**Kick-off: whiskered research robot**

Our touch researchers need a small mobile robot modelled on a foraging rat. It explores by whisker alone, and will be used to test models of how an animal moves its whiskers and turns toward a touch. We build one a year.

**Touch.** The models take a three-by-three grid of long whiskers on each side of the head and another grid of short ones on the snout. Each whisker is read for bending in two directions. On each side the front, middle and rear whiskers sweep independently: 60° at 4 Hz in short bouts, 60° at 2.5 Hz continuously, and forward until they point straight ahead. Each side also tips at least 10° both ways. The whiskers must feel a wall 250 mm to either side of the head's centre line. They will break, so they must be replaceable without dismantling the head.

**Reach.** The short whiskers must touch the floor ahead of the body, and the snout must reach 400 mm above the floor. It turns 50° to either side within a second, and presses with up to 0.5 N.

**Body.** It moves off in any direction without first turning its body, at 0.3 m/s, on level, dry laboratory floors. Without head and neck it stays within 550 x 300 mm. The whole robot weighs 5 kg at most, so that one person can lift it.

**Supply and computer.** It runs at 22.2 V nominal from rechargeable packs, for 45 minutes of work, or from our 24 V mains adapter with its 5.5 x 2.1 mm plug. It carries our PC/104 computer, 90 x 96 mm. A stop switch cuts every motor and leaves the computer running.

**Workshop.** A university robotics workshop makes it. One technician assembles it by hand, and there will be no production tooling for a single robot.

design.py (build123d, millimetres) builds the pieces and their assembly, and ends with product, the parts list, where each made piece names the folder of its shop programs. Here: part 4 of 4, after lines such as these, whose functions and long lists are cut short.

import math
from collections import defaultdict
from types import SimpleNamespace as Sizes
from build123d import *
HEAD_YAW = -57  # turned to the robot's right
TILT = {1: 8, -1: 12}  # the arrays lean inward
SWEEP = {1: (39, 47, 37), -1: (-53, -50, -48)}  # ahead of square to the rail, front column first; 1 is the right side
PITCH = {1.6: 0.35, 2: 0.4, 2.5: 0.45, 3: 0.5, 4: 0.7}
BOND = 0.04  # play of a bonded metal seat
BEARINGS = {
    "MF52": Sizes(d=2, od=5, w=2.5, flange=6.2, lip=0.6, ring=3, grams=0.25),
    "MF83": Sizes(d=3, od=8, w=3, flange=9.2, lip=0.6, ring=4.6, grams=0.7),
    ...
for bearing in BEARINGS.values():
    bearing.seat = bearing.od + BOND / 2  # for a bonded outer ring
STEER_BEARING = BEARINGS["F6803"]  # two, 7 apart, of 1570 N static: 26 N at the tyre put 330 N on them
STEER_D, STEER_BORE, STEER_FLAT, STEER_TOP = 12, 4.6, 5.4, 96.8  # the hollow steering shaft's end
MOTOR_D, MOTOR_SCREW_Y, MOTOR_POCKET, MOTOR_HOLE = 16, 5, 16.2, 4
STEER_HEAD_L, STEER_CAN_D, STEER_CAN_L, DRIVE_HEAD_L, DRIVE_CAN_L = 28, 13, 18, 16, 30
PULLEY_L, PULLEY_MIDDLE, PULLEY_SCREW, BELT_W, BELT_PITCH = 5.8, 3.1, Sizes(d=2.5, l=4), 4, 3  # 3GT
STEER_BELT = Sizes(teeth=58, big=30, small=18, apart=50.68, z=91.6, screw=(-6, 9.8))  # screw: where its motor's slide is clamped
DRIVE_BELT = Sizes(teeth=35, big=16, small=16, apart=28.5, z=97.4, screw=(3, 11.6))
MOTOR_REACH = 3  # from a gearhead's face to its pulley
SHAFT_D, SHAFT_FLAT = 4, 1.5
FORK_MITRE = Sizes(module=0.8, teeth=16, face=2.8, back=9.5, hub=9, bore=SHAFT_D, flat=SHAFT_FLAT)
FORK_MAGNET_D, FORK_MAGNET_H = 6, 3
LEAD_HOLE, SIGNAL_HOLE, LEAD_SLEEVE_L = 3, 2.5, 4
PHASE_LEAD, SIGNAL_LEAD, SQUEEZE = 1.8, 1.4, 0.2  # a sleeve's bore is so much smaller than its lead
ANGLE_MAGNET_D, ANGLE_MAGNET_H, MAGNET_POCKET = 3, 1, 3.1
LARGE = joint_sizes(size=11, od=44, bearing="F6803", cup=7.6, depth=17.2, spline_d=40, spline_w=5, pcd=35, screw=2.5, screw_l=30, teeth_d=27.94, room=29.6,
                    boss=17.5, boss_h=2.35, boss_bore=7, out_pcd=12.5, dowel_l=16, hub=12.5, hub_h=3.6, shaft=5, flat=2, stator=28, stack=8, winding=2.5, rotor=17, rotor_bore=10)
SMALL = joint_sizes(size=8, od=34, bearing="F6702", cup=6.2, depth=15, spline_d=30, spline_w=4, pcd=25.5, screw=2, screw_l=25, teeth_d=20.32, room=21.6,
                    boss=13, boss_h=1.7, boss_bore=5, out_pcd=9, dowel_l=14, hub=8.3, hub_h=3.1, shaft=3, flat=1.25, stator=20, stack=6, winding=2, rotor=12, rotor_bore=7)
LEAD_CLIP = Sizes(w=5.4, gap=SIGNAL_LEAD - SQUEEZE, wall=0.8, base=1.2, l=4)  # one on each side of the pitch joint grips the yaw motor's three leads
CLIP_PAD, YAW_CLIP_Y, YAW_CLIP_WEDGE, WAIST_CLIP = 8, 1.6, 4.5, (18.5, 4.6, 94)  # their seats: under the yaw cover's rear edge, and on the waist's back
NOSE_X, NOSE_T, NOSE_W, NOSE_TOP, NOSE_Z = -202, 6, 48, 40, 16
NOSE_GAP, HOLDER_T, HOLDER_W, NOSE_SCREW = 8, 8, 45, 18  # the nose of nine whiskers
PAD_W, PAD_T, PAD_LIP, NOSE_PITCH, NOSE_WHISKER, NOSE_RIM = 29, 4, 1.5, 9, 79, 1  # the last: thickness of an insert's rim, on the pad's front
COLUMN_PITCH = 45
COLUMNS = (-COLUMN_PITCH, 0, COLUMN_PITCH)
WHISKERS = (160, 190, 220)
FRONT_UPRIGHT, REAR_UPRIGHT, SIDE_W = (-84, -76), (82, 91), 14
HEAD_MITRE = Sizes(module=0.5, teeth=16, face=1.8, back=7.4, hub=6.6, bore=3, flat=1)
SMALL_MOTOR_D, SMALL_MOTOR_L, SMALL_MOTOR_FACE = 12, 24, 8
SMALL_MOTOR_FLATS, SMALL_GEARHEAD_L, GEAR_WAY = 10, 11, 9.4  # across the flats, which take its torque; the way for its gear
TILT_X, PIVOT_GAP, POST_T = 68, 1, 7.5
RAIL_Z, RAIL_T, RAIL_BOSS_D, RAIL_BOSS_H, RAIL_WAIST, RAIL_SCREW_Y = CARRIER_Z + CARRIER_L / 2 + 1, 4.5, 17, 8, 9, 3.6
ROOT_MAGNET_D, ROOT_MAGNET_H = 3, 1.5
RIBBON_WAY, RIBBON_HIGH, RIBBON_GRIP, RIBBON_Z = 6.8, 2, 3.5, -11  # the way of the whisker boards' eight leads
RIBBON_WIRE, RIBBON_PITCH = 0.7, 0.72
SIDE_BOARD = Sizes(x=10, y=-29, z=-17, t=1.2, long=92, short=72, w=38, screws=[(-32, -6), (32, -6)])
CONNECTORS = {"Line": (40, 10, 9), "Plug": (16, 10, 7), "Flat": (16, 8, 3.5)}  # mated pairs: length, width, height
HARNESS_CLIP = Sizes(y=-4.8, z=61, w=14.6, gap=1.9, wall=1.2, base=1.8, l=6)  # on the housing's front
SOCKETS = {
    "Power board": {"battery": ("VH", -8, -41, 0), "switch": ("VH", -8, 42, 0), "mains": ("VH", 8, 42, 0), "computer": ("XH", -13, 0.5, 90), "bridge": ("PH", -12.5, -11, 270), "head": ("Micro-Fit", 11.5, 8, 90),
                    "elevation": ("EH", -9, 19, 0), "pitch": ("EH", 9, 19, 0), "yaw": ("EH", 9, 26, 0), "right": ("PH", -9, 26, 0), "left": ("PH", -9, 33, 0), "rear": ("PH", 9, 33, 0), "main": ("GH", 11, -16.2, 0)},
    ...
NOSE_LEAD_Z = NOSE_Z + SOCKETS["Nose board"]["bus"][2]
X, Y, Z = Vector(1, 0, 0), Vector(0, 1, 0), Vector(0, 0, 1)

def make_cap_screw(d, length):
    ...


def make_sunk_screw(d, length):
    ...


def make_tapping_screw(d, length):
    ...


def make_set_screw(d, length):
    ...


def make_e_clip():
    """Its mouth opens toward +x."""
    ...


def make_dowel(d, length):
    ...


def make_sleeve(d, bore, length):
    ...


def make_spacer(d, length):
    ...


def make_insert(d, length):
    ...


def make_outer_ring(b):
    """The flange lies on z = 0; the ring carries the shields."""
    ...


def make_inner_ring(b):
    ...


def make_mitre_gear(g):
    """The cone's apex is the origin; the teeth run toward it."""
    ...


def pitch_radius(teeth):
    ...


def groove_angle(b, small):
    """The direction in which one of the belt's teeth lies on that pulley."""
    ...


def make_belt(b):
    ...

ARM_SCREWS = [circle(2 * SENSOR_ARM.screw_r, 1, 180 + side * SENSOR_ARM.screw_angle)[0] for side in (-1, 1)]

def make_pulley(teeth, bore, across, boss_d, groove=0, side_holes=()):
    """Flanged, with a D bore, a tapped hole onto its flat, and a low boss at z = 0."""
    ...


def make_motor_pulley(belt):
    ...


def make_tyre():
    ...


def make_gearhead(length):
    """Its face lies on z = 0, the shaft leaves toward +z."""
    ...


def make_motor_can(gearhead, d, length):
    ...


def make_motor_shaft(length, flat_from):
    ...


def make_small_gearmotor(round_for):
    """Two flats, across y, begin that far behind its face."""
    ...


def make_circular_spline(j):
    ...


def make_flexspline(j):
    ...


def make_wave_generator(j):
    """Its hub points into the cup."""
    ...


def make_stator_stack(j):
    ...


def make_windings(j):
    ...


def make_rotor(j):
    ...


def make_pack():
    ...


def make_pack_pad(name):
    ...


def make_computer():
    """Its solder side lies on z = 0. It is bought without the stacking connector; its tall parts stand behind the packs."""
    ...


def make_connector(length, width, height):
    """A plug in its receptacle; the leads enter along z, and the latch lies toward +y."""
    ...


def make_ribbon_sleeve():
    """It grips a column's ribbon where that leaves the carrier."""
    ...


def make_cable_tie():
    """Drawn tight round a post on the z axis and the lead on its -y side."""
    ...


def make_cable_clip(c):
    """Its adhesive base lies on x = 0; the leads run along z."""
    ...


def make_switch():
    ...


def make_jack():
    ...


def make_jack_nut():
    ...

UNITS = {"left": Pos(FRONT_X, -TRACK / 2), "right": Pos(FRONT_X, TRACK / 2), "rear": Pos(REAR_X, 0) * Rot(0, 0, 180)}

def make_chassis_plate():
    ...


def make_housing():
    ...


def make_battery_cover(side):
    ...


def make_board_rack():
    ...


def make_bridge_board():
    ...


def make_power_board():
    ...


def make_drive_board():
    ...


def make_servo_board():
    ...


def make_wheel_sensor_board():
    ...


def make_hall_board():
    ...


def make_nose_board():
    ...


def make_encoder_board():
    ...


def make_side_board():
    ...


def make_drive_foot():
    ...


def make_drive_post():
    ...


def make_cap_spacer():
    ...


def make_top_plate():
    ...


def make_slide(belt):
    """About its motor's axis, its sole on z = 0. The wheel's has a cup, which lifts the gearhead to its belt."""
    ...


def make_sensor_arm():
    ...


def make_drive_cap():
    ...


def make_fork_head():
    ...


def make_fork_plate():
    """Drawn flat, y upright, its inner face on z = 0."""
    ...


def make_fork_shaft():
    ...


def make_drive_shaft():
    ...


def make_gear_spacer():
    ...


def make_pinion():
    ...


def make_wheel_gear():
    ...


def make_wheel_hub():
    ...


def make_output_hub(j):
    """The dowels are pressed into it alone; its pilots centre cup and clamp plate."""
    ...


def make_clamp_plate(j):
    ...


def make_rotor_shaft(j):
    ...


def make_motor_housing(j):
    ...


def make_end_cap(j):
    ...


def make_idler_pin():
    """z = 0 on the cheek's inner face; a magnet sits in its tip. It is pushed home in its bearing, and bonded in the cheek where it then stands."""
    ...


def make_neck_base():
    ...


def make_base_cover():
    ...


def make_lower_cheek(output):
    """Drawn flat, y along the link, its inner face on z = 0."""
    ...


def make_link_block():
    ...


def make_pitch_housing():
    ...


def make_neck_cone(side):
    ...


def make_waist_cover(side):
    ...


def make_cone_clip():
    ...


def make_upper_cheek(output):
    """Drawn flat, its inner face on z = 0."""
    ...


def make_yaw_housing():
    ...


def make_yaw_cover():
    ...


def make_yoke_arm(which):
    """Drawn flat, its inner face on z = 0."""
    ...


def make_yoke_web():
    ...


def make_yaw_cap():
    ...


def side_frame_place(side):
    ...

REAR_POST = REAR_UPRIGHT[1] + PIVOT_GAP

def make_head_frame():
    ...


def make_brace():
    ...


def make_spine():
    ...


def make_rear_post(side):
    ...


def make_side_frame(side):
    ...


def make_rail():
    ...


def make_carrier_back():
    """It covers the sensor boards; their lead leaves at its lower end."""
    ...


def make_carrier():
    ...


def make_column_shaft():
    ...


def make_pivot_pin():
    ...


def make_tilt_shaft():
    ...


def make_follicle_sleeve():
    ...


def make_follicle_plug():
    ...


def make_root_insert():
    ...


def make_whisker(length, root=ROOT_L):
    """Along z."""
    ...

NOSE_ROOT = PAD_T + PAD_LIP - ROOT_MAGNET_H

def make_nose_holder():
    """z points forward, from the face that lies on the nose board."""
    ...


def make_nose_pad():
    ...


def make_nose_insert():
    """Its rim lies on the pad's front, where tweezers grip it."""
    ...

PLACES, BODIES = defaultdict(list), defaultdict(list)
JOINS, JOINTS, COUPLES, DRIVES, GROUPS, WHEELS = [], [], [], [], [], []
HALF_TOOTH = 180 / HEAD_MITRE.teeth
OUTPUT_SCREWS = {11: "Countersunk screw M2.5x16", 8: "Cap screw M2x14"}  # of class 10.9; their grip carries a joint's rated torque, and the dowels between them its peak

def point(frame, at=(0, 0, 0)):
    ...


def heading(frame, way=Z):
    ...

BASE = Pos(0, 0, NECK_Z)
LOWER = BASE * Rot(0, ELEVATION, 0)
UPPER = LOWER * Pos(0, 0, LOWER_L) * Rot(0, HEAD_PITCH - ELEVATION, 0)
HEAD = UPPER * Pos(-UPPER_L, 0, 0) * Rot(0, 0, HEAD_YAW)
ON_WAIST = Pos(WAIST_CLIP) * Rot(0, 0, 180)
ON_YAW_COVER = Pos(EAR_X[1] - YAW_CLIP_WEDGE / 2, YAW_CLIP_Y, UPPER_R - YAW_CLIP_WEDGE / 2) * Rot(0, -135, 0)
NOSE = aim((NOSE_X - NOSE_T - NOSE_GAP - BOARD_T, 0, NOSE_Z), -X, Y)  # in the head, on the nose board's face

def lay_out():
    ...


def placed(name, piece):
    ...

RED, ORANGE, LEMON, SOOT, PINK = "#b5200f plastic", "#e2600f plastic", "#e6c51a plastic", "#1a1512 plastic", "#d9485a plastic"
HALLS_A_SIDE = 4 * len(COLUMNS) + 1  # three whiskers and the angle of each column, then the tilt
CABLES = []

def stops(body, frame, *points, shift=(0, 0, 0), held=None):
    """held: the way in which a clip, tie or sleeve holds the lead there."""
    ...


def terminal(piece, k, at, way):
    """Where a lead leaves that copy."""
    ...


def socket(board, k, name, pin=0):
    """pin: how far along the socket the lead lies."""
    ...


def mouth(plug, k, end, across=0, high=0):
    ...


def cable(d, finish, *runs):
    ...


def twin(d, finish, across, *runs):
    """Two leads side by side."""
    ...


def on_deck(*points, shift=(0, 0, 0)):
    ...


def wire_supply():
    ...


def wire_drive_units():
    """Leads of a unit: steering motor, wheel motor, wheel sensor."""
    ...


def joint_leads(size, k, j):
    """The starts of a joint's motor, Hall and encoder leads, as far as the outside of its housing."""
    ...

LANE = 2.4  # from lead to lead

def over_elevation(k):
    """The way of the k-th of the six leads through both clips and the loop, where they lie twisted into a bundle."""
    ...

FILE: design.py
def wire_neck():
    base, lower, upper = (lambda *points, body=body, frame=frame, **more: stops(body, frame, *points, **more) for body, frame in (("chassis", BASE), ("lower link", LOWER), ("upper link", UPPER)))
    servo, power = lambda k, name: socket("Servo board", k, name), lambda name, pin=0: socket("Power board", 0, name, pin)
    motor, halls, encoder = joint_leads(11, 0, LARGE)
    cable(PHASE_LEAD, RED, motor, base((19, -17, -27), (27, -21, -24), (29, -20.5, -12.5), (29.5, -14, -9), (29.5, -8, -12.5)), servo(0, "motor"))
    cable(SIGNAL_LEAD, LEMON, halls, base((30, -16.4, -2), (36, -17.5, -12), (35, -20.5, -24), (32, -20.4, -36), (34, -16.9, -44)), servo(0, "halls"))
    cable(SIGNAL_LEAD, SOOT, encoder, base((30, -22, -6), (26.5, -23, -18), (25, -21.5, -36), (25, -17, -44)), servo(0, "encoder"))
    cable(2.2, LEMON, power("elevation"), on_deck((130, -7, 101), (108, -11, 99), (86, -14, 94), (66, -20, 88)), mouth("Plug", 0, 1))
    cable(2.2, RED, mouth("Plug", 0, -1), base((51, -16.5, -19.5), (45, -13, -26), (29.5, -14, -31), (19.5, -21, -38), (14.5, -19, -43)), servo(0, "bus"))

    motor, halls, encoder = joint_leads(11, 1, LARGE)
    cable(PHASE_LEAD, RED, motor, lower((27, 13.5, 121), (13.5, 11.5, 107.5), (10, 7, 92.5), (2, 8, 85), (-1, 8.5, 82)), servo(1, "motor"))
    cable(SIGNAL_LEAD, LEMON, halls, lower((13.5, 14, 101), (12, 11.5, 96), (8.5, 11.5, 86), (0, 13.5, 75), (-8, 19, 61), (-11, 16, 52.5)), servo(1, "halls"))
    cable(SIGNAL_LEAD, SOOT, encoder, lower((13, 18.5, 105), (10, 14, 98), (6.5, 14, 86), (2, 17, 72), (-1, 20, 59), (-2, 16.4, 52)), servo(1, "encoder"))

    arch = [(124, -3, 106), (101, -5, 99), (77, -6, 90)]
    for k, name, lane, finish, inside in ((1, "pitch", 5, SOOT, [(34.5, 4.5, 46.5), (32.5, 3.5, 54.5), (26.5, 6.5, 58.5), (20, 18.5, 55.5), (13.5, 18.5, 52)]), (2, "yaw", 4, RED, [(34, 2.5, 45.5), (33, -1, 52), (27, -6.5, 54.5), (18, -17.5, 48), (8.5, -22, 50.5), (-6, -25.5, 51)])):
        cable(2.2, finish, power(name), on_deck((146, LANE * lane - 9, 102)), on_deck(*arch, shift=(0, LANE * (lane - 2), 0)), over_elevation(lane), lower(*inside), servo(k, "bus"))

    motor, halls, encoder = joint_leads(8, 0, SMALL)
    # Between their two clips the yaw's leads are drawn nearly taut, as at this end of the pitch's range; toward the other end they rise in a loop
    def over_pitch(lane):
        c, y = LEAD_CLIP, YAW_CLIP_Y + lane
        through = lambda way: [(-c.base - c.gap / 2, way * lane, z) for z in (c.l / 2, -c.l / 2)]
        return (stops("upper link", UPPER * ON_YAW_COVER, *through(1), held=-Z) + upper((-15, y, 22.5), (3, y, 26.5), (21, y + 1, 15))
                + lower((26, y + 2, 120), (21.5, y + 3, 104)) + stops("lower link", LOWER * ON_WAIST, *through(-1), held=-Z) + lower((25, y + 3, 80), (33, y + 1, 67)))

    cable(PHASE_LEAD, RED, motor, over_pitch(-1.6), lower((30, -1.5, 58), (23.5, -6.5, 58), (20.5, -10, 68.5), (17, -12, 78.5), (10, -14, 79)), servo(2, "motor"))
    cable(SIGNAL_LEAD, LEMON, halls, upper((-33.5, 19.5, 9.5), (-29, 17, 6.5), (-28.5, 7.5, 5.5)), over_pitch(0.2), lower((31.5, 1.5, 55.5), (23.5, -8, 56), (20, -19.5, 56.5), (14.5, -22.5, 53)), servo(2, "halls"))
    cable(SIGNAL_LEAD, SOOT, encoder, upper((-33, 19.5, 14), (-29.5, 17, 8.5), (-29, 9, 7)), over_pitch(1.8), lower((28.5, 0, 58.5), (20, -16, 66), (7.5, -23.5, 64), (2.5, -24, 54)), servo(2, "encoder"))

    feeds = [(power("head", 1.5 * k), on_deck((150, -11 + 2 * k, 101))) for k in (-1, 1)] + [(socket("Bridge board", 0, "head", pin), on_deck((78, -36 + pin, 94), (71, -20, 90))) for pin in (-2, 0)]
    for k, (feed, lane, finish, side) in enumerate(zip(feeds, (2, 3, 0, 1), (RED, ORANGE, LEMON, RED), (1, 1, -1, -1))):
        wide, shift = LANE * (k in (1, 2)), (0, LANE * (lane - 2), 0)
        round_cap = [(-24, side * (12 + wide) - 3, 29), (-46, side * (21 + wide), 30)]
        cable(2, finish, *feed, on_deck(*arch * (k < 2), shift=shift), over_elevation(lane), lower((39, -3, 54), (40, -4, 78), (33, -4, 106), shift=shift), upper((27, -5, -6), (20, -6, 18), (0, -8, 27), shift=shift),
              upper(*round_cap), stops("head", HEAD, (-24, side * (9 + wide), 35)), mouth("Plug", 1, 1, side * (1.2 + wide)))


def wire_array(side, k, hand):
    at, array = HEAD * side_frame_place(side), f"{hand} array"
    inside = lambda *points, body="head", frame=at: stops(body, frame, *((x, side * y, z) for x, y, z in points))
    on_array = lambda *points: inside(*points, body=array, frame=at * Rot(side * TILT[side], 0, 0))
    board, place = lambda name, pin=0: socket("Side board", k, name, pin), lambda name: SIDE_BOARD.x + side * SOCKETS["Side board"][name][1]
    along, across, pad_y = Vector(heading(at, X)), Vector(heading(at, Y)), SOCKETS["Hall board"]["wires"][2]
    twin(1.4, RED, along, mouth("Plug", 1, -1, side * 2.4), stops("head", HEAD, (-73, side * 7, 31), (-81, side * 20, 18)), board("bus"))
    for n, x in enumerate(COLUMNS):
        carrier, name = 3 * k + n, f"column {n + 1 if side > 0 else 3 - n}"
        on_carrier = lambda *points: stops(f"{hand} column {n + 1}", PLACES["Carrier"][carrier], *points)
        for row, lane in ((min(pair, 2), RIBBON_PITCH * i * (pair + 0.5)) for pair in range(4) for i in (-1, 1)):  # the outer pair is the supply, which the boards share
            behind = [(lane, y, z) for y, z in ((2.8, 6), (2.9, -4), (2.4, -8.5))[2 - row:] if row]
            cable(RIBBON_WIRE, PINK, terminal("Hall board", HALLS_A_SIDE * k + 4 * n + row, (lane, pad_y, -0.4), Y if row else -Z), on_carrier(*behind, (lane, 0.8, RIBBON_Z), (lane, -RIBBON_GRIP, RIBBON_Z), (lane, -9, -8)),
                  inside((x + 3 + 2 * lane * side, -17, 27), ((x + place(name)) / 2 + 2 * lane * side, -34, 15)), board(name, 1.4 * lane))
        way = math.copysign(1, place("motors") - x)
        twin(0.8, RED, along, terminal("Sweep motor", carrier, (0, 0, -SMALL_MOTOR_L), -Z), on_array((x + 4 * way, -36.5, -6)), inside((place("motors") - 5 * way, -43 + n, -6 + n)), board("motors", n - 2))
    twin(0.8, RED, along, terminal("Tilt motor", k, (0, 0, -SMALL_MOTOR_L), -Z), inside((TILT_X - 6, -38, 2), (place("motors") + 8, -45, -1)), board("motors", 2))

    # One fine lead runs from angle board to angle board along the rail
    pad = lambda n: terminal("Hall board", HALLS_A_SIDE * k + n, (0, pad_y, 0), -Z)
    top = RAIL_Z + RAIL_BOSS_H + 1.6
    for n, x in enumerate(COLUMNS):
        start = pad(4 * n + 3) + on_array((x + 5, 2 * side, top + 0.6), (x + 22, 0, RAIL_Z + RAIL_T + 0.7))
        last = on_array((REAR_UPRIGHT[1] - 1, 0, RAIL_Z + RAIL_T + 1.2), (REAR_UPRIGHT[1] + 2, 0, RAIL_Z)) + mouth("Flat", k, 1)
        twin(0.6, RED, across, start, on_array((x + COLUMN_PITCH - 5, 2 * side, top + 0.6)) + pad(4 * n + 7) if n < 2 else last)
    twin(0.8, RED, across, mouth("Flat", k, -1), on_array((92.5, -6, 13)), inside((88, -19, 10), (70, -28, 13), (place("angles") + 14, -42, 6)), board("angles"))
    twin(0.6, RED, across, pad(HALLS_A_SIDE - 1), inside((REAR_POST + POST_T + 4, -6, 0), (REAR_POST + 4, -14, 4), (84, -22, 9), (68, -30, 11), (place("angles") + 14, -44, 4)), board("angles", 2))


def cables():
    wire_supply()
    wire_drive_units()
    wire_neck()
    for k, (side, hand) in enumerate(((1, "right"), (-1, "left"))):
        wire_array(side, k, hand)
    twin(1, ORANGE, Vector(heading(HEAD, Y)), mouth("Plug", 1, -1), stops("head", HEAD, (-80, 0, 28), (-130, 0, 22), (-176, 0, 22), (NOSE_X + 4, 0, NOSE_LEAD_Z)), socket("Nose board", 0, "bus"))
    return CABLES


# ---------------------------------------------------------------- Parts list
ALLOY, STAINLESS = "aluminium 6061-T6", "stainless steel 303"
SOFT = "rubber"  # two-part polyurethane of Shore 20 A, cast cold in its mould
BRIGHT, STEEL, BEIGE = "aluminium", "stainless steel", "#cfc6ad paint"
YELLOW, IVORY, WHITE, BLACK, AMBER = "#ecd916 plastic", "#d3cab2 plastic", "#ece8da plastic", "#17150f plastic", "#c07a24 plastic"
GREEN, DARK_GREEN = "#2f7a2c plastic", "#24401f plastic"
STEERING_MOTOR = "brushless gear motor 13 mm with Hall sensors, 24 V 5 W, planetary gearhead 16 mm, 157 to 1, 0.5 N m, on ball bearings for 80 N at 6 mm"
WHEEL_MOTOR = "brushless gear motor 16 mm with Hall sensors, 24 V 9 W, planetary gearhead 29 to 1, 0.3 N m, on ball bearings for 50 N at 6 mm"
SWEEP_MOTOR = "brushed gear motor 12 x 10 mm, 12 V 1.1 W, 30 to 1, 1100 rpm, 0.01 N m at 0.26 A, stall 0.038 N m at 0.75 A"
TILT_MOTOR = "brushed gear motor 12 x 10 mm with a round gearhead, 12 V 1.1 W, 250 to 1, 130 rpm, 0.075 N m at 0.26 A, stall 0.29 N m at 0.75 A"
REDUCER = {11: "strain wave gear set of size 11, hub turned inward, 100 to 1, 5 N m", 8: "strain wave gear set of size 8, hub turned inward, 100 to 1, 2.4 N m"}
FRAMELESS = {11: "frameless brushless motor 28 x 8 with Hall sensors and thermistor, 24 V 30 W, 0.075 N m", 8: "frameless brushless motor 20 x 6 with Hall sensors and thermistor, 24 V 12 W, 0.03 N m"}
STANDARDS = {"Cap screw": "ISO4762", "Countersunk screw": "ISO10642", "Set screw": "ISO4026", "Tapping screw": "TAPPING", "Dowel": "ISO2338", "E-clip": "DIN6799", "Insert": "INSERT"}
FACE_THREADS = [{"male": False, "d": 2, "pitch": PITCH[2], "from": [0, y, 0], "to": [0, y, -4.5]} for y in (-MOTOR_SCREW_Y, MOTOR_SCREW_Y)]


def unit(name, finish, grams, material="steel", **more):
    return {"bought": name, "finish": finish, "material": material, "grams": grams, **more}


def hub_thread(j):
    z = j.set_screws
    return [{"male": False, "d": 2, "pitch": PITCH[2], "from": [i * j.hub / 2, k * j.hub / 2, z], "to": [i * j.shaft / 2, k * j.shaft / 2, z]} for i, k in ((1, 0), (0, 1))]


def belt_entry(b):
    return unit(f"timing belt round-tooth {BELT_PITCH} mm, {BELT_W} wide, endless, {b.teeth * BELT_PITCH} long, {b.teeth} teeth", "black rubber", 1, "rubber", flexible=True)


def pulley_entry(teeth, bore, across, grams, side_holes=()):
    d, root = PULLEY_SCREW.d, round(pitch_radius(teeth) - 1.6, 1)
    threads = [{"male": False, "d": d, "pitch": PITCH[d], "from": [root, 0, PULLEY_MIDDLE], "to": [across, 0, PULLEY_MIDDLE]}]
    threads += [{"male": False, "d": 2, "pitch": PITCH[2], "from": [x, y, PULLEY_L], "to": [x, y, 0.4]} for x, y in side_holes]
    return unit(f"timing pulley round-tooth {BELT_PITCH} mm, {teeth} teeth, flanged, D bore {bore}, tapped M{d}" + ", two M2 side holes" * bool(side_holes), BRIGHT, grams, "aluminium", threads=threads)


MADE = {
    "Chassis plate": ("aluminium 5052-H32", BRIGHT),
    "Housing": ("ABS", YELLOW),
    "Battery cover right": ("ABS", YELLOW),
    "Battery cover left": ("ABS", YELLOW),
    "Board rack": ("ABS", YELLOW),
    "Drive foot": ("ABS", YELLOW),
    "Drive post": (ALLOY, BRIGHT),
    "Top plate": (ALLOY, BRIGHT),
    "Steering slide": (ALLOY, BRIGHT),
    "Wheel slide": (ALLOY, BRIGHT),
    "Sensor arm": (ALLOY, BRIGHT),
    "Gear spacer": (STAINLESS, STEEL),
    "Drive cap": (ALLOY, BRIGHT),
    "Cap spacer": (ALLOY, BRIGHT),
    "Fork head": (ALLOY, BRIGHT),
    "Wheel hub": (ALLOY, BRIGHT),
    "Fork plate": (ALLOY, BEIGE),
    "Fork shaft": (STAINLESS, STEEL),
    "Drive shaft": (STAINLESS, STEEL),
    "Pinion": ("brass C360", "brass"),
    "Wheel gear": ("brass C360", "brass"),
    "Output hub size 11": (STAINLESS, STEEL),
    "Clamp plate size 11": (STAINLESS, STEEL),
    "Rotor shaft size 11": (STAINLESS, STEEL),
    "Motor housing size 11": (ALLOY, BEIGE),
    "End cap size 11": (ALLOY, BEIGE),
    "Output hub size 8": (STAINLESS, STEEL),
    "Clamp plate size 8": (STAINLESS, STEEL),
    "Rotor shaft size 8": (STAINLESS, STEEL),
    "Motor housing size 8": (ALLOY, BEIGE),
    "End cap size 8": (ALLOY, BEIGE),
    "Idler pin": (STAINLESS, STEEL),
    "Neck base": (ALLOY, BEIGE),
    "Lower output cheek": (ALLOY, BEIGE),
    "Lower idler cheek": (ALLOY, BEIGE),
    "Pitch housing": (ALLOY, BEIGE),
    "Upper output cheek": (ALLOY, BEIGE),
    "Upper idler cheek": (ALLOY, BEIGE),
    "Yaw housing": (ALLOY, BEIGE),
    "Lower yoke arm": (ALLOY, BEIGE),
    "Upper yoke arm": (ALLOY, BEIGE),
    "Yoke web": (ALLOY, BEIGE),
    "Link block": (ALLOY, "#b0a993 paint"),
    "Base cover": ("ABS", IVORY),
    "Waist cover right": ("ABS", IVORY),
    "Waist cover left": ("ABS", IVORY),
    "Yaw cover": ("ABS", IVORY),
    "Neck cone right": ("ABS", WHITE),
    "Neck cone left": ("ABS", WHITE),
    "Cone clip": ("ABS", BLACK),
    "Yaw cap": ("ABS", YELLOW),
    "Head frame": ("ABS", YELLOW),
    "Brace": ("ABS", YELLOW),
    "Spine": ("ABS", YELLOW),
    "Rear post right": ("ABS", YELLOW),
    "Rear post left": ("ABS", YELLOW),
    "Side frame right": ("ABS", YELLOW),
    "Side frame left": ("ABS", YELLOW),
    "Rail": ("ABS", YELLOW),
    "Carrier": ("ABS", YELLOW),
    "Carrier back": ("ABS", YELLOW),
    "Nose holder": ("ABS", YELLOW),
    "Column shaft": (STAINLESS, STEEL),
    "Pivot pin": (STAINLESS, STEEL),
    "Tilt shaft": (STAINLESS, STEEL),
    "Follicle sleeve": ("resin", "#d9a48f plastic"),
    "Root insert": ("resin", "#d9a48f plastic"),
    "Nose insert": ("resin", "#d9a48f plastic"),
    "Follicle plug": (SOFT, "#d8c9a0 plastic"),
    "Nose pad": (SOFT, "#d8c9a0 plastic"),
    "Whisker 160": ("ABS", AMBER),
    "Whisker 190": ("ABS", AMBER),
    "Whisker 220": ("ABS", AMBER),
    "Nose whisker": ("ABS", AMBER),
    "Bridge board": ("FR4", GREEN),
    "Power board": ("FR4", DARK_GREEN),
    "Drive board": ("FR4", DARK_GREEN),
    "Servo board": ("FR4", GREEN),
    "Wheel sensor board": ("FR4", "#b5651d plastic"),
    "Hall board": ("FR4", DARK_GREEN),
    "Nose board": ("FR4", GREEN),
    "Encoder board": ("FR4", GREEN),
    "Side board": ("FR4", DARK_GREEN),
    "Pack pad": ("foam", BLACK),
    "Guide pad": ("foam", BLACK),
    "Cover pad": ("foam", BLACK),
}
BOUGHT = {
    "Steering gearhead": unit(STEERING_MOTOR, "#b4c23a paint", 26, threads=FACE_THREADS),
    "Steering motor": unit(STEERING_MOTOR, "#14707c paint", 14),
    "Steering motor shaft": unit(STEERING_MOTOR, STEEL, 1),
    "Steering belt": belt_entry(STEER_BELT),
    "Wheel gearhead": unit(WHEEL_MOTOR, "blackened steel", 17, threads=FACE_THREADS),
    "Wheel motor": unit(WHEEL_MOTOR, "blackened steel", 30),
    "Wheel motor shaft": unit(WHEEL_MOTOR, STEEL, 1),
    "Wheel belt": belt_entry(DRIVE_BELT),
    "Steering pulley": pulley_entry(STEER_BELT.big, STEER_D, STEER_FLAT, 7, ARM_SCREWS),
    "Wheel pulley": pulley_entry(DRIVE_BELT.big, SHAFT_D, SHAFT_FLAT, 2.2),
    "Steering motor pulley": pulley_entry(STEER_BELT.small, HEAD_MITRE.bore, HEAD_MITRE.flat, 2.9),
    "Wheel motor pulley": pulley_entry(DRIVE_BELT.small, HEAD_MITRE.bore, HEAD_MITRE.flat, 2.3),
    "Fork mitre gear": unit("mitre gear, module 0.8, 16 teeth, D bore 4", STEEL, 2.6),
    "Head mitre gear": unit("mitre gear, hardened steel, module 0.5, 16 teeth, D bore 3", STEEL, 1),
    "Tyre": unit("rubber tyre 38 x 11 for a rim of 30", "black rubber", 5, "rubber"),
    "Sweep motor": unit(SWEEP_MOTOR, STEEL, 13),
    "Sweep motor shaft": unit(SWEEP_MOTOR, STEEL, 0.6),
    "Tilt motor": unit(TILT_MOTOR, STEEL, 15),
    "Tilt motor shaft": unit(TILT_MOTOR, STEEL, 0.6),
    "Circular spline size 11": unit(REDUCER[11], STEEL, 25),
    "Flexspline size 11": unit(REDUCER[11], STEEL, 10, flexible=True),
    "Wave generator size 11": unit(REDUCER[11], STEEL, 15, threads=hub_thread(LARGE)),
    "Motor stator size 11": unit(FRAMELESS[11], "blackened steel", 18),
    "Motor windings size 11": unit(FRAMELESS[11], "copper", 9, "copper"),
    "Motor rotor size 11": unit(FRAMELESS[11], STEEL, 8),
    "Circular spline size 8": unit(REDUCER[8], STEEL, 13),
    "Flexspline size 8": unit(REDUCER[8], STEEL, 5.1, flexible=True),
    "Wave generator size 8": unit(REDUCER[8], STEEL, 7.8, threads=hub_thread(SMALL)),
    "Motor stator size 8": unit(FRAMELESS[8], "blackened steel", 7),
    "Motor windings size 8": unit(FRAMELESS[8], "copper", 4, "copper"),
    "Motor rotor size 8": unit(FRAMELESS[8], STEEL, 3),
    "Battery pack": unit("lithium-polymer pack 11.1 V 3 Ah with protection board and thermistor", "#27408b plastic", 250, "lithium polymer"),
    "Computer": unit("PC/104 single-board computer 5 V 6 W with heat sink, Ethernet and USB", GREEN, 110, "FR4"),
    "Stop switch": {"bought": "SWITCH rocker"},
    "Main switch": {"bought": "SWITCH rocker"},
    "Supply socket": {"bought": "JACK 5.5x2.1"},
    "Socket nut": {"bought": "ISO4035 M8x1"},
    "Angle magnet": unit("neodymium disc magnet 3 x 1, magnetised across its diameter", STEEL, 0.05),
    "Fork magnet": unit("neodymium disc magnet 6 x 3, magnetised across its diameter", STEEL, 0.64),
    "Whisker magnet": {"bought": "MAGNET 3x1.5"},
    "Line connector": unit("in-line crimp connector 9 A, latching plug and receptacle", WHITE, 4, "PA6"),
    "Plug connector": unit("in-line crimp connector 5 A, 4 ways, latching plug and receptacle", WHITE, 1.2, "PA6"),
    "Flat connector": unit("in-line crimp connector 1 A, 5 ways, latching plug and receptacle", "#14261f plastic", 0.5, "PA6"),
    "Cable clip": unit("self-adhesive flat cable clip 15 wide, with a latching bar", BLACK, 0.4, "PA6"),
    "Lead clip": unit("self-adhesive flat cable clip 5 wide, with a sprung latching bar", BLACK, 0.1, "PA6"),
    "Cable tie": unit("cable tie 2.5 x 100", WHITE, 0.15, "PA6"),
    "Motor lead sleeve": unit("neoprene cable bush 3 x 1.6", "black rubber", 0.03, "rubber CR"),
    "Encoder lead sleeve": unit("neoprene cable bush 2.5 x 1.2", "black rubber", 0.03, "rubber CR"),
    "End cap sleeve size 11": unit("neoprene cable bush 2.5 x 1.2, 12 long", "black rubber", 0.06, "rubber CR"),
    "End cap sleeve size 8": unit("neoprene cable bush 2.5 x 1.2, 7 long", "black rubber", 0.04, "rubber CR"),
    "Ribbon sleeve": unit("neoprene strain relief sleeve for a flat cable of 8 ways", "black rubber", 0.03, "rubber CR"),
}


def parts_list():
    pieces = {name: {"folder": name.lower().replace(" ", "_"), "material": material, "finish": finish} for name, (material, finish) in MADE.items()} | BOUGHT
    for name in ("Nose whisker", *(f"Whisker {length}" for length in WHISKERS)):
        pieces[name]["flexible"] = True
    for kind, b in BEARINGS.items():
        for ring, share in (("outer", 0.7), ("inner", 0.3)):
            pieces[f"Bearing {kind} {ring} ring"] = unit(f"flanged ball bearing {kind}ZZ, {b.d} x {b.od} x {b.w}", STEEL, round(share * b.grams, 2))
    for name in PLACES:
        kind, _, size = name.rpartition(" ")
        if kind in STANDARDS:
            pieces[name] = {"bought": f"{STANDARDS[kind]} {size}", "finish": "brass" if kind == "Insert" else "zinc steel" if name in OUTPUT_SCREWS.values() else STEEL}
        elif kind == "Spacer":
            pieces[name] = {"bought": f"round spacer sleeve {size}", "finish": BRIGHT, "material": "aluminium"}
    return pieces


def show():
    sweeps = lambda angle: {f"{hand} sweep {k + 1}": angle - SWEEP[side][k] for side, hand in ((1, "right"), (-1, "left")) for k in range(len(COLUMNS))}
    steer = lambda angle: {f"{name} steering": angle for name in UNITS}
    return [
        {"move": {"roll": 150, "elevation": 65, "pitch": 70, "yaw": -HEAD_YAW, **sweeps(-30)}, "seconds": 1.5},
        *({"move": sweeps(angle), "seconds": 0.3} for angle in (45, -30, 45, -30)),
        {"move": {"yaw": 40 - HEAD_YAW, "right tilt": -15, "left tilt": -20, **steer(50), **sweeps(45)}, "seconds": 1},
        *({"move": sweeps(angle), "seconds": 0.3} for angle in (-30, 45)),
        {"move": {"elevation": 0, "pitch": 0, "yaw": 0, "right tilt": 0, "left tilt": 0, **steer(0), **{name: 0 for name in sweeps(0)}}, "seconds": 1.7},
    ]


if __name__ == "__main__":
    order = lay_out()
    assembly = Compound(children=[
        *placed("Chassis plate", make_chassis_plate()),  # Chassis plate
        *placed("Housing", make_housing()),  # Housing
        *placed("Battery cover right", make_battery_cover(1)),  # Battery cover right
        *placed("Battery cover left", make_battery_cover(-1)),  # Battery cover left
        *placed("Board rack", make_board_rack()),  # Board rack
        *placed("Drive foot", make_drive_foot()),  # Drive foot
        *placed("Drive post", make_drive_post()),  # Drive post
        *placed("Top plate", make_top_plate()),  # Top plate
        *placed("Steering slide", make_slide(STEER_BELT)),  # Steering slide
        *placed("Wheel slide", make_slide(DRIVE_BELT)),  # Wheel slide
        *placed("Sensor arm", make_sensor_arm()),  # Sensor arm
        *placed("Gear spacer", make_gear_spacer()),  # Gear spacer
        *placed("Drive cap", make_drive_cap()),  # Drive cap
        *placed("Cap spacer", make_cap_spacer()),  # Cap spacer
        *placed("Fork head", make_fork_head()),  # Fork head
        *placed("Wheel hub", make_wheel_hub()),  # Wheel hub
        *placed("Fork plate", make_fork_plate()),  # Fork plate
        *placed("Fork shaft", make_fork_shaft()),  # Fork shaft
        *placed("Drive shaft", make_drive_shaft()),  # Drive shaft
        *placed("Pinion", make_pinion()),  # Pinion
        *placed("Wheel gear", make_wheel_gear()),  # Wheel gear
        *placed("Output hub size 11", make_output_hub(LARGE)),  # Output hub size 11
        *placed("Clamp plate size 11", make_clamp_plate(LARGE)),  # Clamp plate size 11
        *placed("Rotor shaft size 11", make_rotor_shaft(LARGE)),  # Rotor shaft size 11
        *placed("Motor housing size 11", make_motor_housing(LARGE)),  # Motor housing size 11
        *placed("End cap size 11", make_end_cap(LARGE)),  # End cap size 11
        *placed("Output hub size 8", make_output_hub(SMALL)),  # Output hub size 8
        *placed("Clamp plate size 8", make_clamp_plate(SMALL)),  # Clamp plate size 8
        *placed("Rotor shaft size 8", make_rotor_shaft(SMALL)),  # Rotor shaft size 8
        *placed("Motor housing size 8", make_motor_housing(SMALL)),  # Motor housing size 8
        *placed("End cap size 8", make_end_cap(SMALL)),  # End cap size 8
        *placed("Idler pin", make_idler_pin()),  # Idler pin
        *placed("Neck base", make_neck_base()),  # Neck base
        *placed("Lower output cheek", make_lower_cheek(True)),  # Lower output cheek
        *placed("Lower idler cheek", make_lower_cheek(False)),  # Lower idler cheek
        *placed("Pitch housing", make_pitch_housing()),  # Pitch housing
        *placed("Upper output cheek", make_upper_cheek(True)),  # Upper output cheek
        *placed("Upper idler cheek", make_upper_cheek(False)),  # Upper idler cheek
        *placed("Yaw housing", make_yaw_housing()),  # Yaw housing
        *placed("Lower yoke arm", make_yoke_arm("lower")),  # Lower yoke arm
        *placed("Upper yoke arm", make_yoke_arm("upper")),  # Upper yoke arm
        *placed("Yoke web", make_yoke_web()),  # Yoke web
        *placed("Link block", make_link_block()),  # Link block
        *placed("Base cover", make_base_cover()),  # Base cover
        *placed("Waist cover right", make_waist_cover(1)),  # Waist cover right
        *placed("Waist cover left", make_waist_cover(-1)),  # Waist cover left
        *placed("Yaw cover", make_yaw_cover()),  # Yaw cover
        *placed("Neck cone right", make_neck_cone(1)),  # Neck cone right
        *placed("Neck cone left", make_neck_cone(-1)),  # Neck cone left
        *placed("Cone clip", make_cone_clip()),  # Cone clip
        *placed("Yaw cap", make_yaw_cap()),  # Yaw cap
        *placed("Head frame", make_head_frame()),  # Head frame
        *placed("Brace", make_brace()),  # Brace
        *placed("Spine", make_spine()),  # Spine
        *placed("Rear post right", make_rear_post(1)),  # Rear post right
        *placed("Rear post left", make_rear_post(-1)),  # Rear post left
        *placed("Side frame right", make_side_frame(1)),  # Side frame right
        *placed("Side frame left", make_side_frame(-1)),  # Side frame left
        *placed("Rail", make_rail()),  # Rail
        *placed("Carrier", make_carrier()),  # Carrier
        *placed("Carrier back", make_carrier_back()),  # Carrier back
        *placed("Nose holder", make_nose_holder()),  # Nose holder
        *placed("Column shaft", make_column_shaft()),  # Column shaft
        *placed("Pivot pin", make_pivot_pin()),  # Pivot pin
        *placed("Tilt shaft", make_tilt_shaft()),  # Tilt shaft
        *placed("Follicle sleeve", make_follicle_sleeve()),  # Follicle sleeve
        *placed("Root insert", make_root_insert()),  # Root insert
        *placed("Nose insert", make_nose_insert()),  # Nose insert
        *placed("Follicle plug", make_follicle_plug()),  # Follicle plug
        *placed("Nose pad", make_nose_pad()),  # Nose pad
        *placed("Whisker 160", make_whisker(WHISKERS[0])),  # Whisker 160
        *placed("Whisker 190", make_whisker(WHISKERS[1])),  # Whisker 190
        *placed("Whisker 220", make_whisker(WHISKERS[2])),  # Whisker 220
        *placed("Nose whisker", make_whisker(NOSE_WHISKER, NOSE_ROOT)),  # Nose whisker
        *placed("Bridge board", make_bridge_board()),  # Bridge board
        *placed("Power board", make_power_board()),  # Power board
        *placed("Drive board", make_drive_board()),  # Drive board
        *placed("Servo board", make_servo_board()),  # Servo board
        *placed("Wheel sensor board", make_wheel_sensor_board()),  # Wheel sensor board

        *placed("Hall board", make_hall_board()),  # Hall board
        *placed("Nose board", make_nose_board()),  # Nose board
        *placed("Encoder board", make_encoder_board()),  # Encoder board
        *placed("Side board", make_side_board()),  # Side board
        *placed("Pack pad", make_pack_pad("Pack pad")),  # Pack pad
        *placed("Guide pad", make_pack_pad("Guide pad")),  # Guide pad
        *placed("Cover pad", make_pack_pad("Cover pad")),  # Cover pad
        *placed("Steering gearhead", make_gearhead(STEER_HEAD_L)),  # Steering gearhead
        *placed("Steering motor", make_motor_can(STEER_HEAD_L, STEER_CAN_D, STEER_CAN_L)),  # Steering motor
        *placed("Steering motor shaft", make_motor_shaft(MOTOR_REACH + PULLEY_L, MOTOR_REACH)),  # Steering motor shaft
        *placed("Steering belt", make_belt(STEER_BELT)),  # Steering belt
        *placed("Wheel gearhead", make_gearhead(DRIVE_HEAD_L)),  # Wheel gearhead
        *placed("Wheel motor", make_motor_can(DRIVE_HEAD_L, MOTOR_D, DRIVE_CAN_L)),  # Wheel motor
        *placed("Wheel motor shaft", make_motor_shaft(MOTOR_REACH + PULLEY_L, MOTOR_REACH)),  # Wheel motor shaft
        *placed("Wheel belt", make_belt(DRIVE_BELT)),  # Wheel belt
        *placed("Steering pulley", make_pulley(STEER_BELT.big, STEER_D, STEER_FLAT, STEER_BEARING.ring, groove_angle(STEER_BELT, False), ARM_SCREWS)),  # Steering pulley
        *placed("Wheel pulley", make_pulley(DRIVE_BELT.big, SHAFT_D, SHAFT_FLAT, BEARINGS["MF84"].ring, groove_angle(DRIVE_BELT, False) - HALF_TOOTH)),  # Wheel pulley
        *placed("Steering motor pulley", make_motor_pulley(STEER_BELT)),  # Steering motor pulley
        *placed("Wheel motor pulley", make_motor_pulley(DRIVE_BELT)),  # Wheel motor pulley
        *placed("Fork mitre gear", make_mitre_gear(FORK_MITRE)),  # Fork mitre gear
        *placed("Head mitre gear", make_mitre_gear(HEAD_MITRE)),  # Head mitre gear
        *placed("Tyre", make_tyre()),  # Tyre
        *placed("Sweep motor", make_small_gearmotor(0)),  # Sweep motor
        *placed("Sweep motor shaft", make_motor_shaft(4.8, 0.5)),  # Sweep motor shaft
        *placed("Tilt motor", make_small_gearmotor(SMALL_GEARHEAD_L)),  # Tilt motor
        *placed("Tilt motor shaft", make_motor_shaft(4.8, 0.5)),  # Tilt motor shaft
        *placed("Circular spline size 11", make_circular_spline(LARGE)),  # Circular spline size 11
        *placed("Flexspline size 11", make_flexspline(LARGE)),  # Flexspline size 11
        *placed("Wave generator size 11", make_wave_generator(LARGE)),  # Wave generator size 11
        *placed("Motor stator size 11", make_stator_stack(LARGE)),  # Motor stator size 11
        *placed("Motor windings size 11", make_windings(LARGE)),  # Motor windings size 11
        *placed("Motor rotor size 11", make_rotor(LARGE)),  # Motor rotor size 11
        *placed("Circular spline size 8", make_circular_spline(SMALL)),  # Circular spline size 8
        *placed("Flexspline size 8", make_flexspline(SMALL)),  # Flexspline size 8
        *placed("Wave generator size 8", make_wave_generator(SMALL)),  # Wave generator size 8
        *placed("Motor stator size 8", make_stator_stack(SMALL)),  # Motor stator size 8
        *placed("Motor windings size 8", make_windings(SMALL)),  # Motor windings size 8
        *placed("Motor rotor size 8", make_rotor(SMALL)),  # Motor rotor size 8
        *placed("Bearing MF52 outer ring", make_outer_ring(BEARINGS["MF52"])),  # Bearing MF52 outer ring
        *placed("Bearing MF52 inner ring", make_inner_ring(BEARINGS["MF52"])),  # Bearing MF52 inner ring
        *placed("Bearing MF83 outer ring", make_outer_ring(BEARINGS["MF83"])),  # Bearing MF83 outer ring
        *placed("Bearing MF83 inner ring", make_inner_ring(BEARINGS["MF83"])),  # Bearing MF83 inner ring
        *placed("Bearing MF84 outer ring", make_outer_ring(BEARINGS["MF84"])),  # Bearing MF84 outer ring
        *placed("Bearing MF84 inner ring", make_inner_ring(BEARINGS["MF84"])),  # Bearing MF84 inner ring
        *placed("Bearing MF106 outer ring", make_outer_ring(BEARINGS["MF106"])),  # Bearing MF106 outer ring
        *placed("Bearing MF106 inner ring", make_inner_ring(BEARINGS["MF106"])),  # Bearing MF106 inner ring
        *placed("Bearing F6702 outer ring", make_outer_ring(BEARINGS["F6702"])),  # Bearing F6702 outer ring
        *placed("Bearing F6702 inner ring", make_inner_ring(BEARINGS["F6702"])),  # Bearing F6702 inner ring
        *placed("Bearing F6803 outer ring", make_outer_ring(BEARINGS["F6803"])),  # Bearing F6803 outer ring
        *placed("Bearing F6803 inner ring", make_inner_ring(BEARINGS["F6803"])),  # Bearing F6803 inner ring
        *placed("Battery pack", make_pack()),  # Battery pack
        *placed("Computer", make_computer()),  # Computer
        *placed("Stop switch", make_switch()),  # Stop switch
        *placed("Main switch", make_switch()),  # Main switch
        *placed("Supply socket", make_jack()),  # Supply socket
        *placed("Socket nut", make_jack_nut()),  # Socket nut
        *placed("Angle magnet", make_dowel(ANGLE_MAGNET_D, ANGLE_MAGNET_H)),  # Angle magnet
        *placed("Fork magnet", make_dowel(FORK_MAGNET_D, FORK_MAGNET_H)),  # Fork magnet
        *placed("Whisker magnet", make_dowel(ROOT_MAGNET_D, ROOT_MAGNET_H)),  # Whisker magnet
        *placed("Line connector", make_connector(*CONNECTORS["Line"])),  # Line connector
        *placed("Plug connector", make_connector(*CONNECTORS["Plug"])),  # Plug connector
        *placed("Flat connector", make_connector(*CONNECTORS["Flat"])),  # Flat connector
        *placed("Cable clip", make_cable_clip(HARNESS_CLIP)),  # Cable clip
        *placed("Lead clip", make_cable_clip(LEAD_CLIP)),  # Lead clip
        *placed("Cable tie", make_cable_tie()),  # Cable tie
        *placed("Motor lead sleeve", make_sleeve(LEAD_HOLE - BOND, PHASE_LEAD - SQUEEZE, LEAD_SLEEVE_L)),  # Motor lead sleeve
        *placed("Encoder lead sleeve", make_sleeve(SIGNAL_HOLE - BOND, SIGNAL_LEAD - SQUEEZE, LEAD_SLEEVE_L)),  # Encoder lead sleeve
        *placed("End cap sleeve size 11", make_sleeve(SIGNAL_HOLE - BOND, SIGNAL_LEAD - SQUEEZE, LARGE.cap_wall)),  # End cap sleeve size 11
        *placed("End cap sleeve size 8", make_sleeve(SIGNAL_HOLE - BOND, SIGNAL_LEAD - SQUEEZE, SMALL.cap_wall)),  # End cap sleeve size 8
        *placed("Ribbon sleeve", make_ribbon_sleeve()),  # Ribbon sleeve
        *placed("Cap screw M1.6x4", make_cap_screw(1.6, 4)),  # Cap screw M1.6x4
        *placed("Cap screw M2x5", make_cap_screw(2, 5)),  # Cap screw M2x5
        *placed("Cap screw M2x6", make_cap_screw(2, 6)),  # Cap screw M2x6
        *placed("Cap screw M2x14", make_cap_screw(2, 14)),  # Cap screw M2x14
        *placed("Cap screw M2x25", make_cap_screw(2, 25)),  # Cap screw M2x25
        *placed("Cap screw M2.5x8", make_cap_screw(2.5, 8)),  # Cap screw M2.5x8
        *placed("Cap screw M2.5x10", make_cap_screw(2.5, 10)),  # Cap screw M2.5x10
        *placed("Cap screw M2.5x12", make_cap_screw(2.5, 12)),  # Cap screw M2.5x12
        *placed("Cap screw M2.5x16", make_cap_screw(2.5, 16)),  # Cap screw M2.5x16
        *placed("Cap screw M2.5x20", make_cap_screw(2.5, 20)),  # Cap screw M2.5x20
        *placed("Cap screw M2.5x25", make_cap_screw(2.5, 25)),  # Cap screw M2.5x25
        *placed("Cap screw M2.5x30", make_cap_screw(2.5, 30)),  # Cap screw M2.5x30
        *placed("Cap screw M3x6", make_cap_screw(3, 6)),  # Cap screw M3x6
        *placed("Cap screw M3x10", make_cap_screw(3, 10)),  # Cap screw M3x10
        *placed("Cap screw M4x10", make_cap_screw(4, 10)),  # Cap screw M4x10
        *placed("Cap screw M4x20", make_cap_screw(4, 20)),  # Cap screw M4x20
        *placed("Countersunk screw M2x6", make_sunk_screw(2, 6)),  # Countersunk screw M2x6
        *placed("Countersunk screw M2x12", make_sunk_screw(2, 12)),  # Countersunk screw M2x12
        *placed("Countersunk screw M2.5x8", make_sunk_screw(2.5, 8)),  # Countersunk screw M2.5x8
        *placed("Countersunk screw M2.5x16", make_sunk_screw(2.5, 16)),  # Countersunk screw M2.5x16
        *placed("Countersunk screw M2.5x25", make_sunk_screw(2.5, 25)),  # Countersunk screw M2.5x25
        *placed("Countersunk screw M3x10", make_sunk_screw(3, 10)),  # Countersunk screw M3x10
        *placed("Countersunk screw M3x12", make_sunk_screw(3, 12)),  # Countersunk screw M3x12
        *placed("Dowel 2x6", make_dowel(2, 6)),  # Dowel 2x6
        *placed("Dowel 2x8", make_dowel(2, 8)),  # Dowel 2x8
        *placed("Dowel 2x14", make_dowel(2, 14)),  # Dowel 2x14
        *placed("Dowel 2.5x16", make_dowel(2.5, 16)),  # Dowel 2.5x16
        *placed("Dowel 3x8", make_dowel(3, 8)),  # Dowel 3x8
        *placed("E-clip 2.3", make_e_clip()),  # E-clip 2.3
        *placed("Insert M2x4", make_insert(2, 4)),  # Insert M2x4
        *placed("Insert M2.5x5", make_insert(2.5, 5)),  # Insert M2.5x5
        *placed("Insert M3x5", make_insert(3, 5)),  # Insert M3x5
        *placed("Set screw M2x2", make_set_screw(2, 2)),  # Set screw M2x2
        *placed("Set screw M2x3", make_set_screw(2, 3)),  # Set screw M2x3
        *placed("Set screw M2.5x4", make_set_screw(2.5, 4)),  # Set screw M2.5x4
        *placed("Spacer M2x1", make_spacer(2, 1)),  # Spacer M2x1
        *placed("Spacer M2x6.5", make_spacer(2, 6.5)),  # Spacer M2x6.5
        *placed("Spacer M2.5x3", make_spacer(2.5, 3)),  # Spacer M2.5x3
        *placed("Spacer M2.5x8", make_spacer(2.5, 8)),  # Spacer M2.5x8
        *placed("Tapping screw 2.2x6.5", make_tapping_screw(2.2, 6.5)),  # Tapping screw 2.2x6.5
        *placed("Tapping screw 2.2x9.5", make_tapping_screw(2.2, 9.5)),  # Tapping screw 2.2x9.5
        *placed("Tapping screw 2.2x16", make_tapping_screw(2.2, 16)),  # Tapping screw 2.2x16
        *placed("Tapping screw 2.9x9.5", make_tapping_screw(2.9, 9.5)),  # Tapping screw 2.9x9.5
    ])
    product = {
        "name": "SCRATCHbot whiskered research robot",
        "yearly": 1,
        "pieces": parts_list(),
        "bodies": dict(BODIES),
        "joins": JOINS,  # the threads in metal also get a medium thread locker
        "joints": JOINTS,
        "couples": COUPLES,
        "drives": DRIVES,
        "rolls": {"along": [-1, 0, 0], "wheels": WHEELS},
        "tools": [{"on": "Nose holder-1", "at": point(HEAD * NOSE, (0, 0, HOLDER_T)), "payload_kg": 0.05}],
        # Rails: 22.2 V from two packs in series, or 24 V from the socket of a mains adapter, through diodes and a slow 8 A fuse on the power board.
        #   A transistor bridges the diodes of the source that feeds, so that they stay cool up to the fuse's rating.
        #   The main switch works a transistor there, ahead of every rail. A voltage monitor tells the computer to shut down when the packs
        #     are at 20.9 V, and opens that transistor at 19.7 V (3.3 V a cell); it closes again from 21.7 V, and takes 0.05 mA meanwhile.
        #   Motor rail, behind the stop switch: about 2.5 A at work. A clamp burns what the motors give back, from 29 V on.
        #     Six bus leads with CAN, each with a fuse below its plug's rating: elevation and pitch 3 A, yaw and the three drive boards 1.5 A.
        #     Drive boards: a shunt and a comparator hold the steering motor to 0.35 A and the wheel motor to 0.86 A.
        #     Servo boards: the bridge measures its phase currents, which are held to 3.4 A (yaw: 1.4 A); bridge and motor plug bear 8 and 5.5 A.
        #     Drive and servo boards measure the rail, so that the head is parked before the packs run out.
        #   12 V from the motor rail, 1.3 A at work and 3.5 A at most, from a 5 A converter behind a 4 A fuse: the head's red and orange wires,
        #     to two side boards (2 A fuses) and the nose board (0.5 A). The side boards measure each motor's current, and hold it to 0.5 A.
        #   5 V, 1.5 A, behind a fuse of its own and ahead of the stop switch: computer and bridge board.
        # The computer is programmed and logged through Ethernet and USB in the housing's rear wall.
        # The bridge's serial pair, yellow and red, runs to the head. The CAN bus is a star, with its one terminator on the bridge board.
        # Steering and wheel motors with their Hall sensors, and the fork's angle sensor: one lead each to the unit's drive board.
        # Neck motors, their Hall sensors with the thermistor, and the joints' encoders: one lead each to the joint's servo board, in the base or the cone.
        #   Without supply, or once the thermistor reads 50 degrees, a relay on that board shorts the windings, so that the head sinks slowly. No axis has a holding brake.
        #   After heat it opens again below 45 degrees, when the computer restarts the axis.
        # Sweep and tilt motors, whisker and angle boards: fine leads to that side's board.
        "cables": cables(),
        "order": order,
        "show": show(),
        "spec": {"grams": 4500, "volts": 22.2},
    }
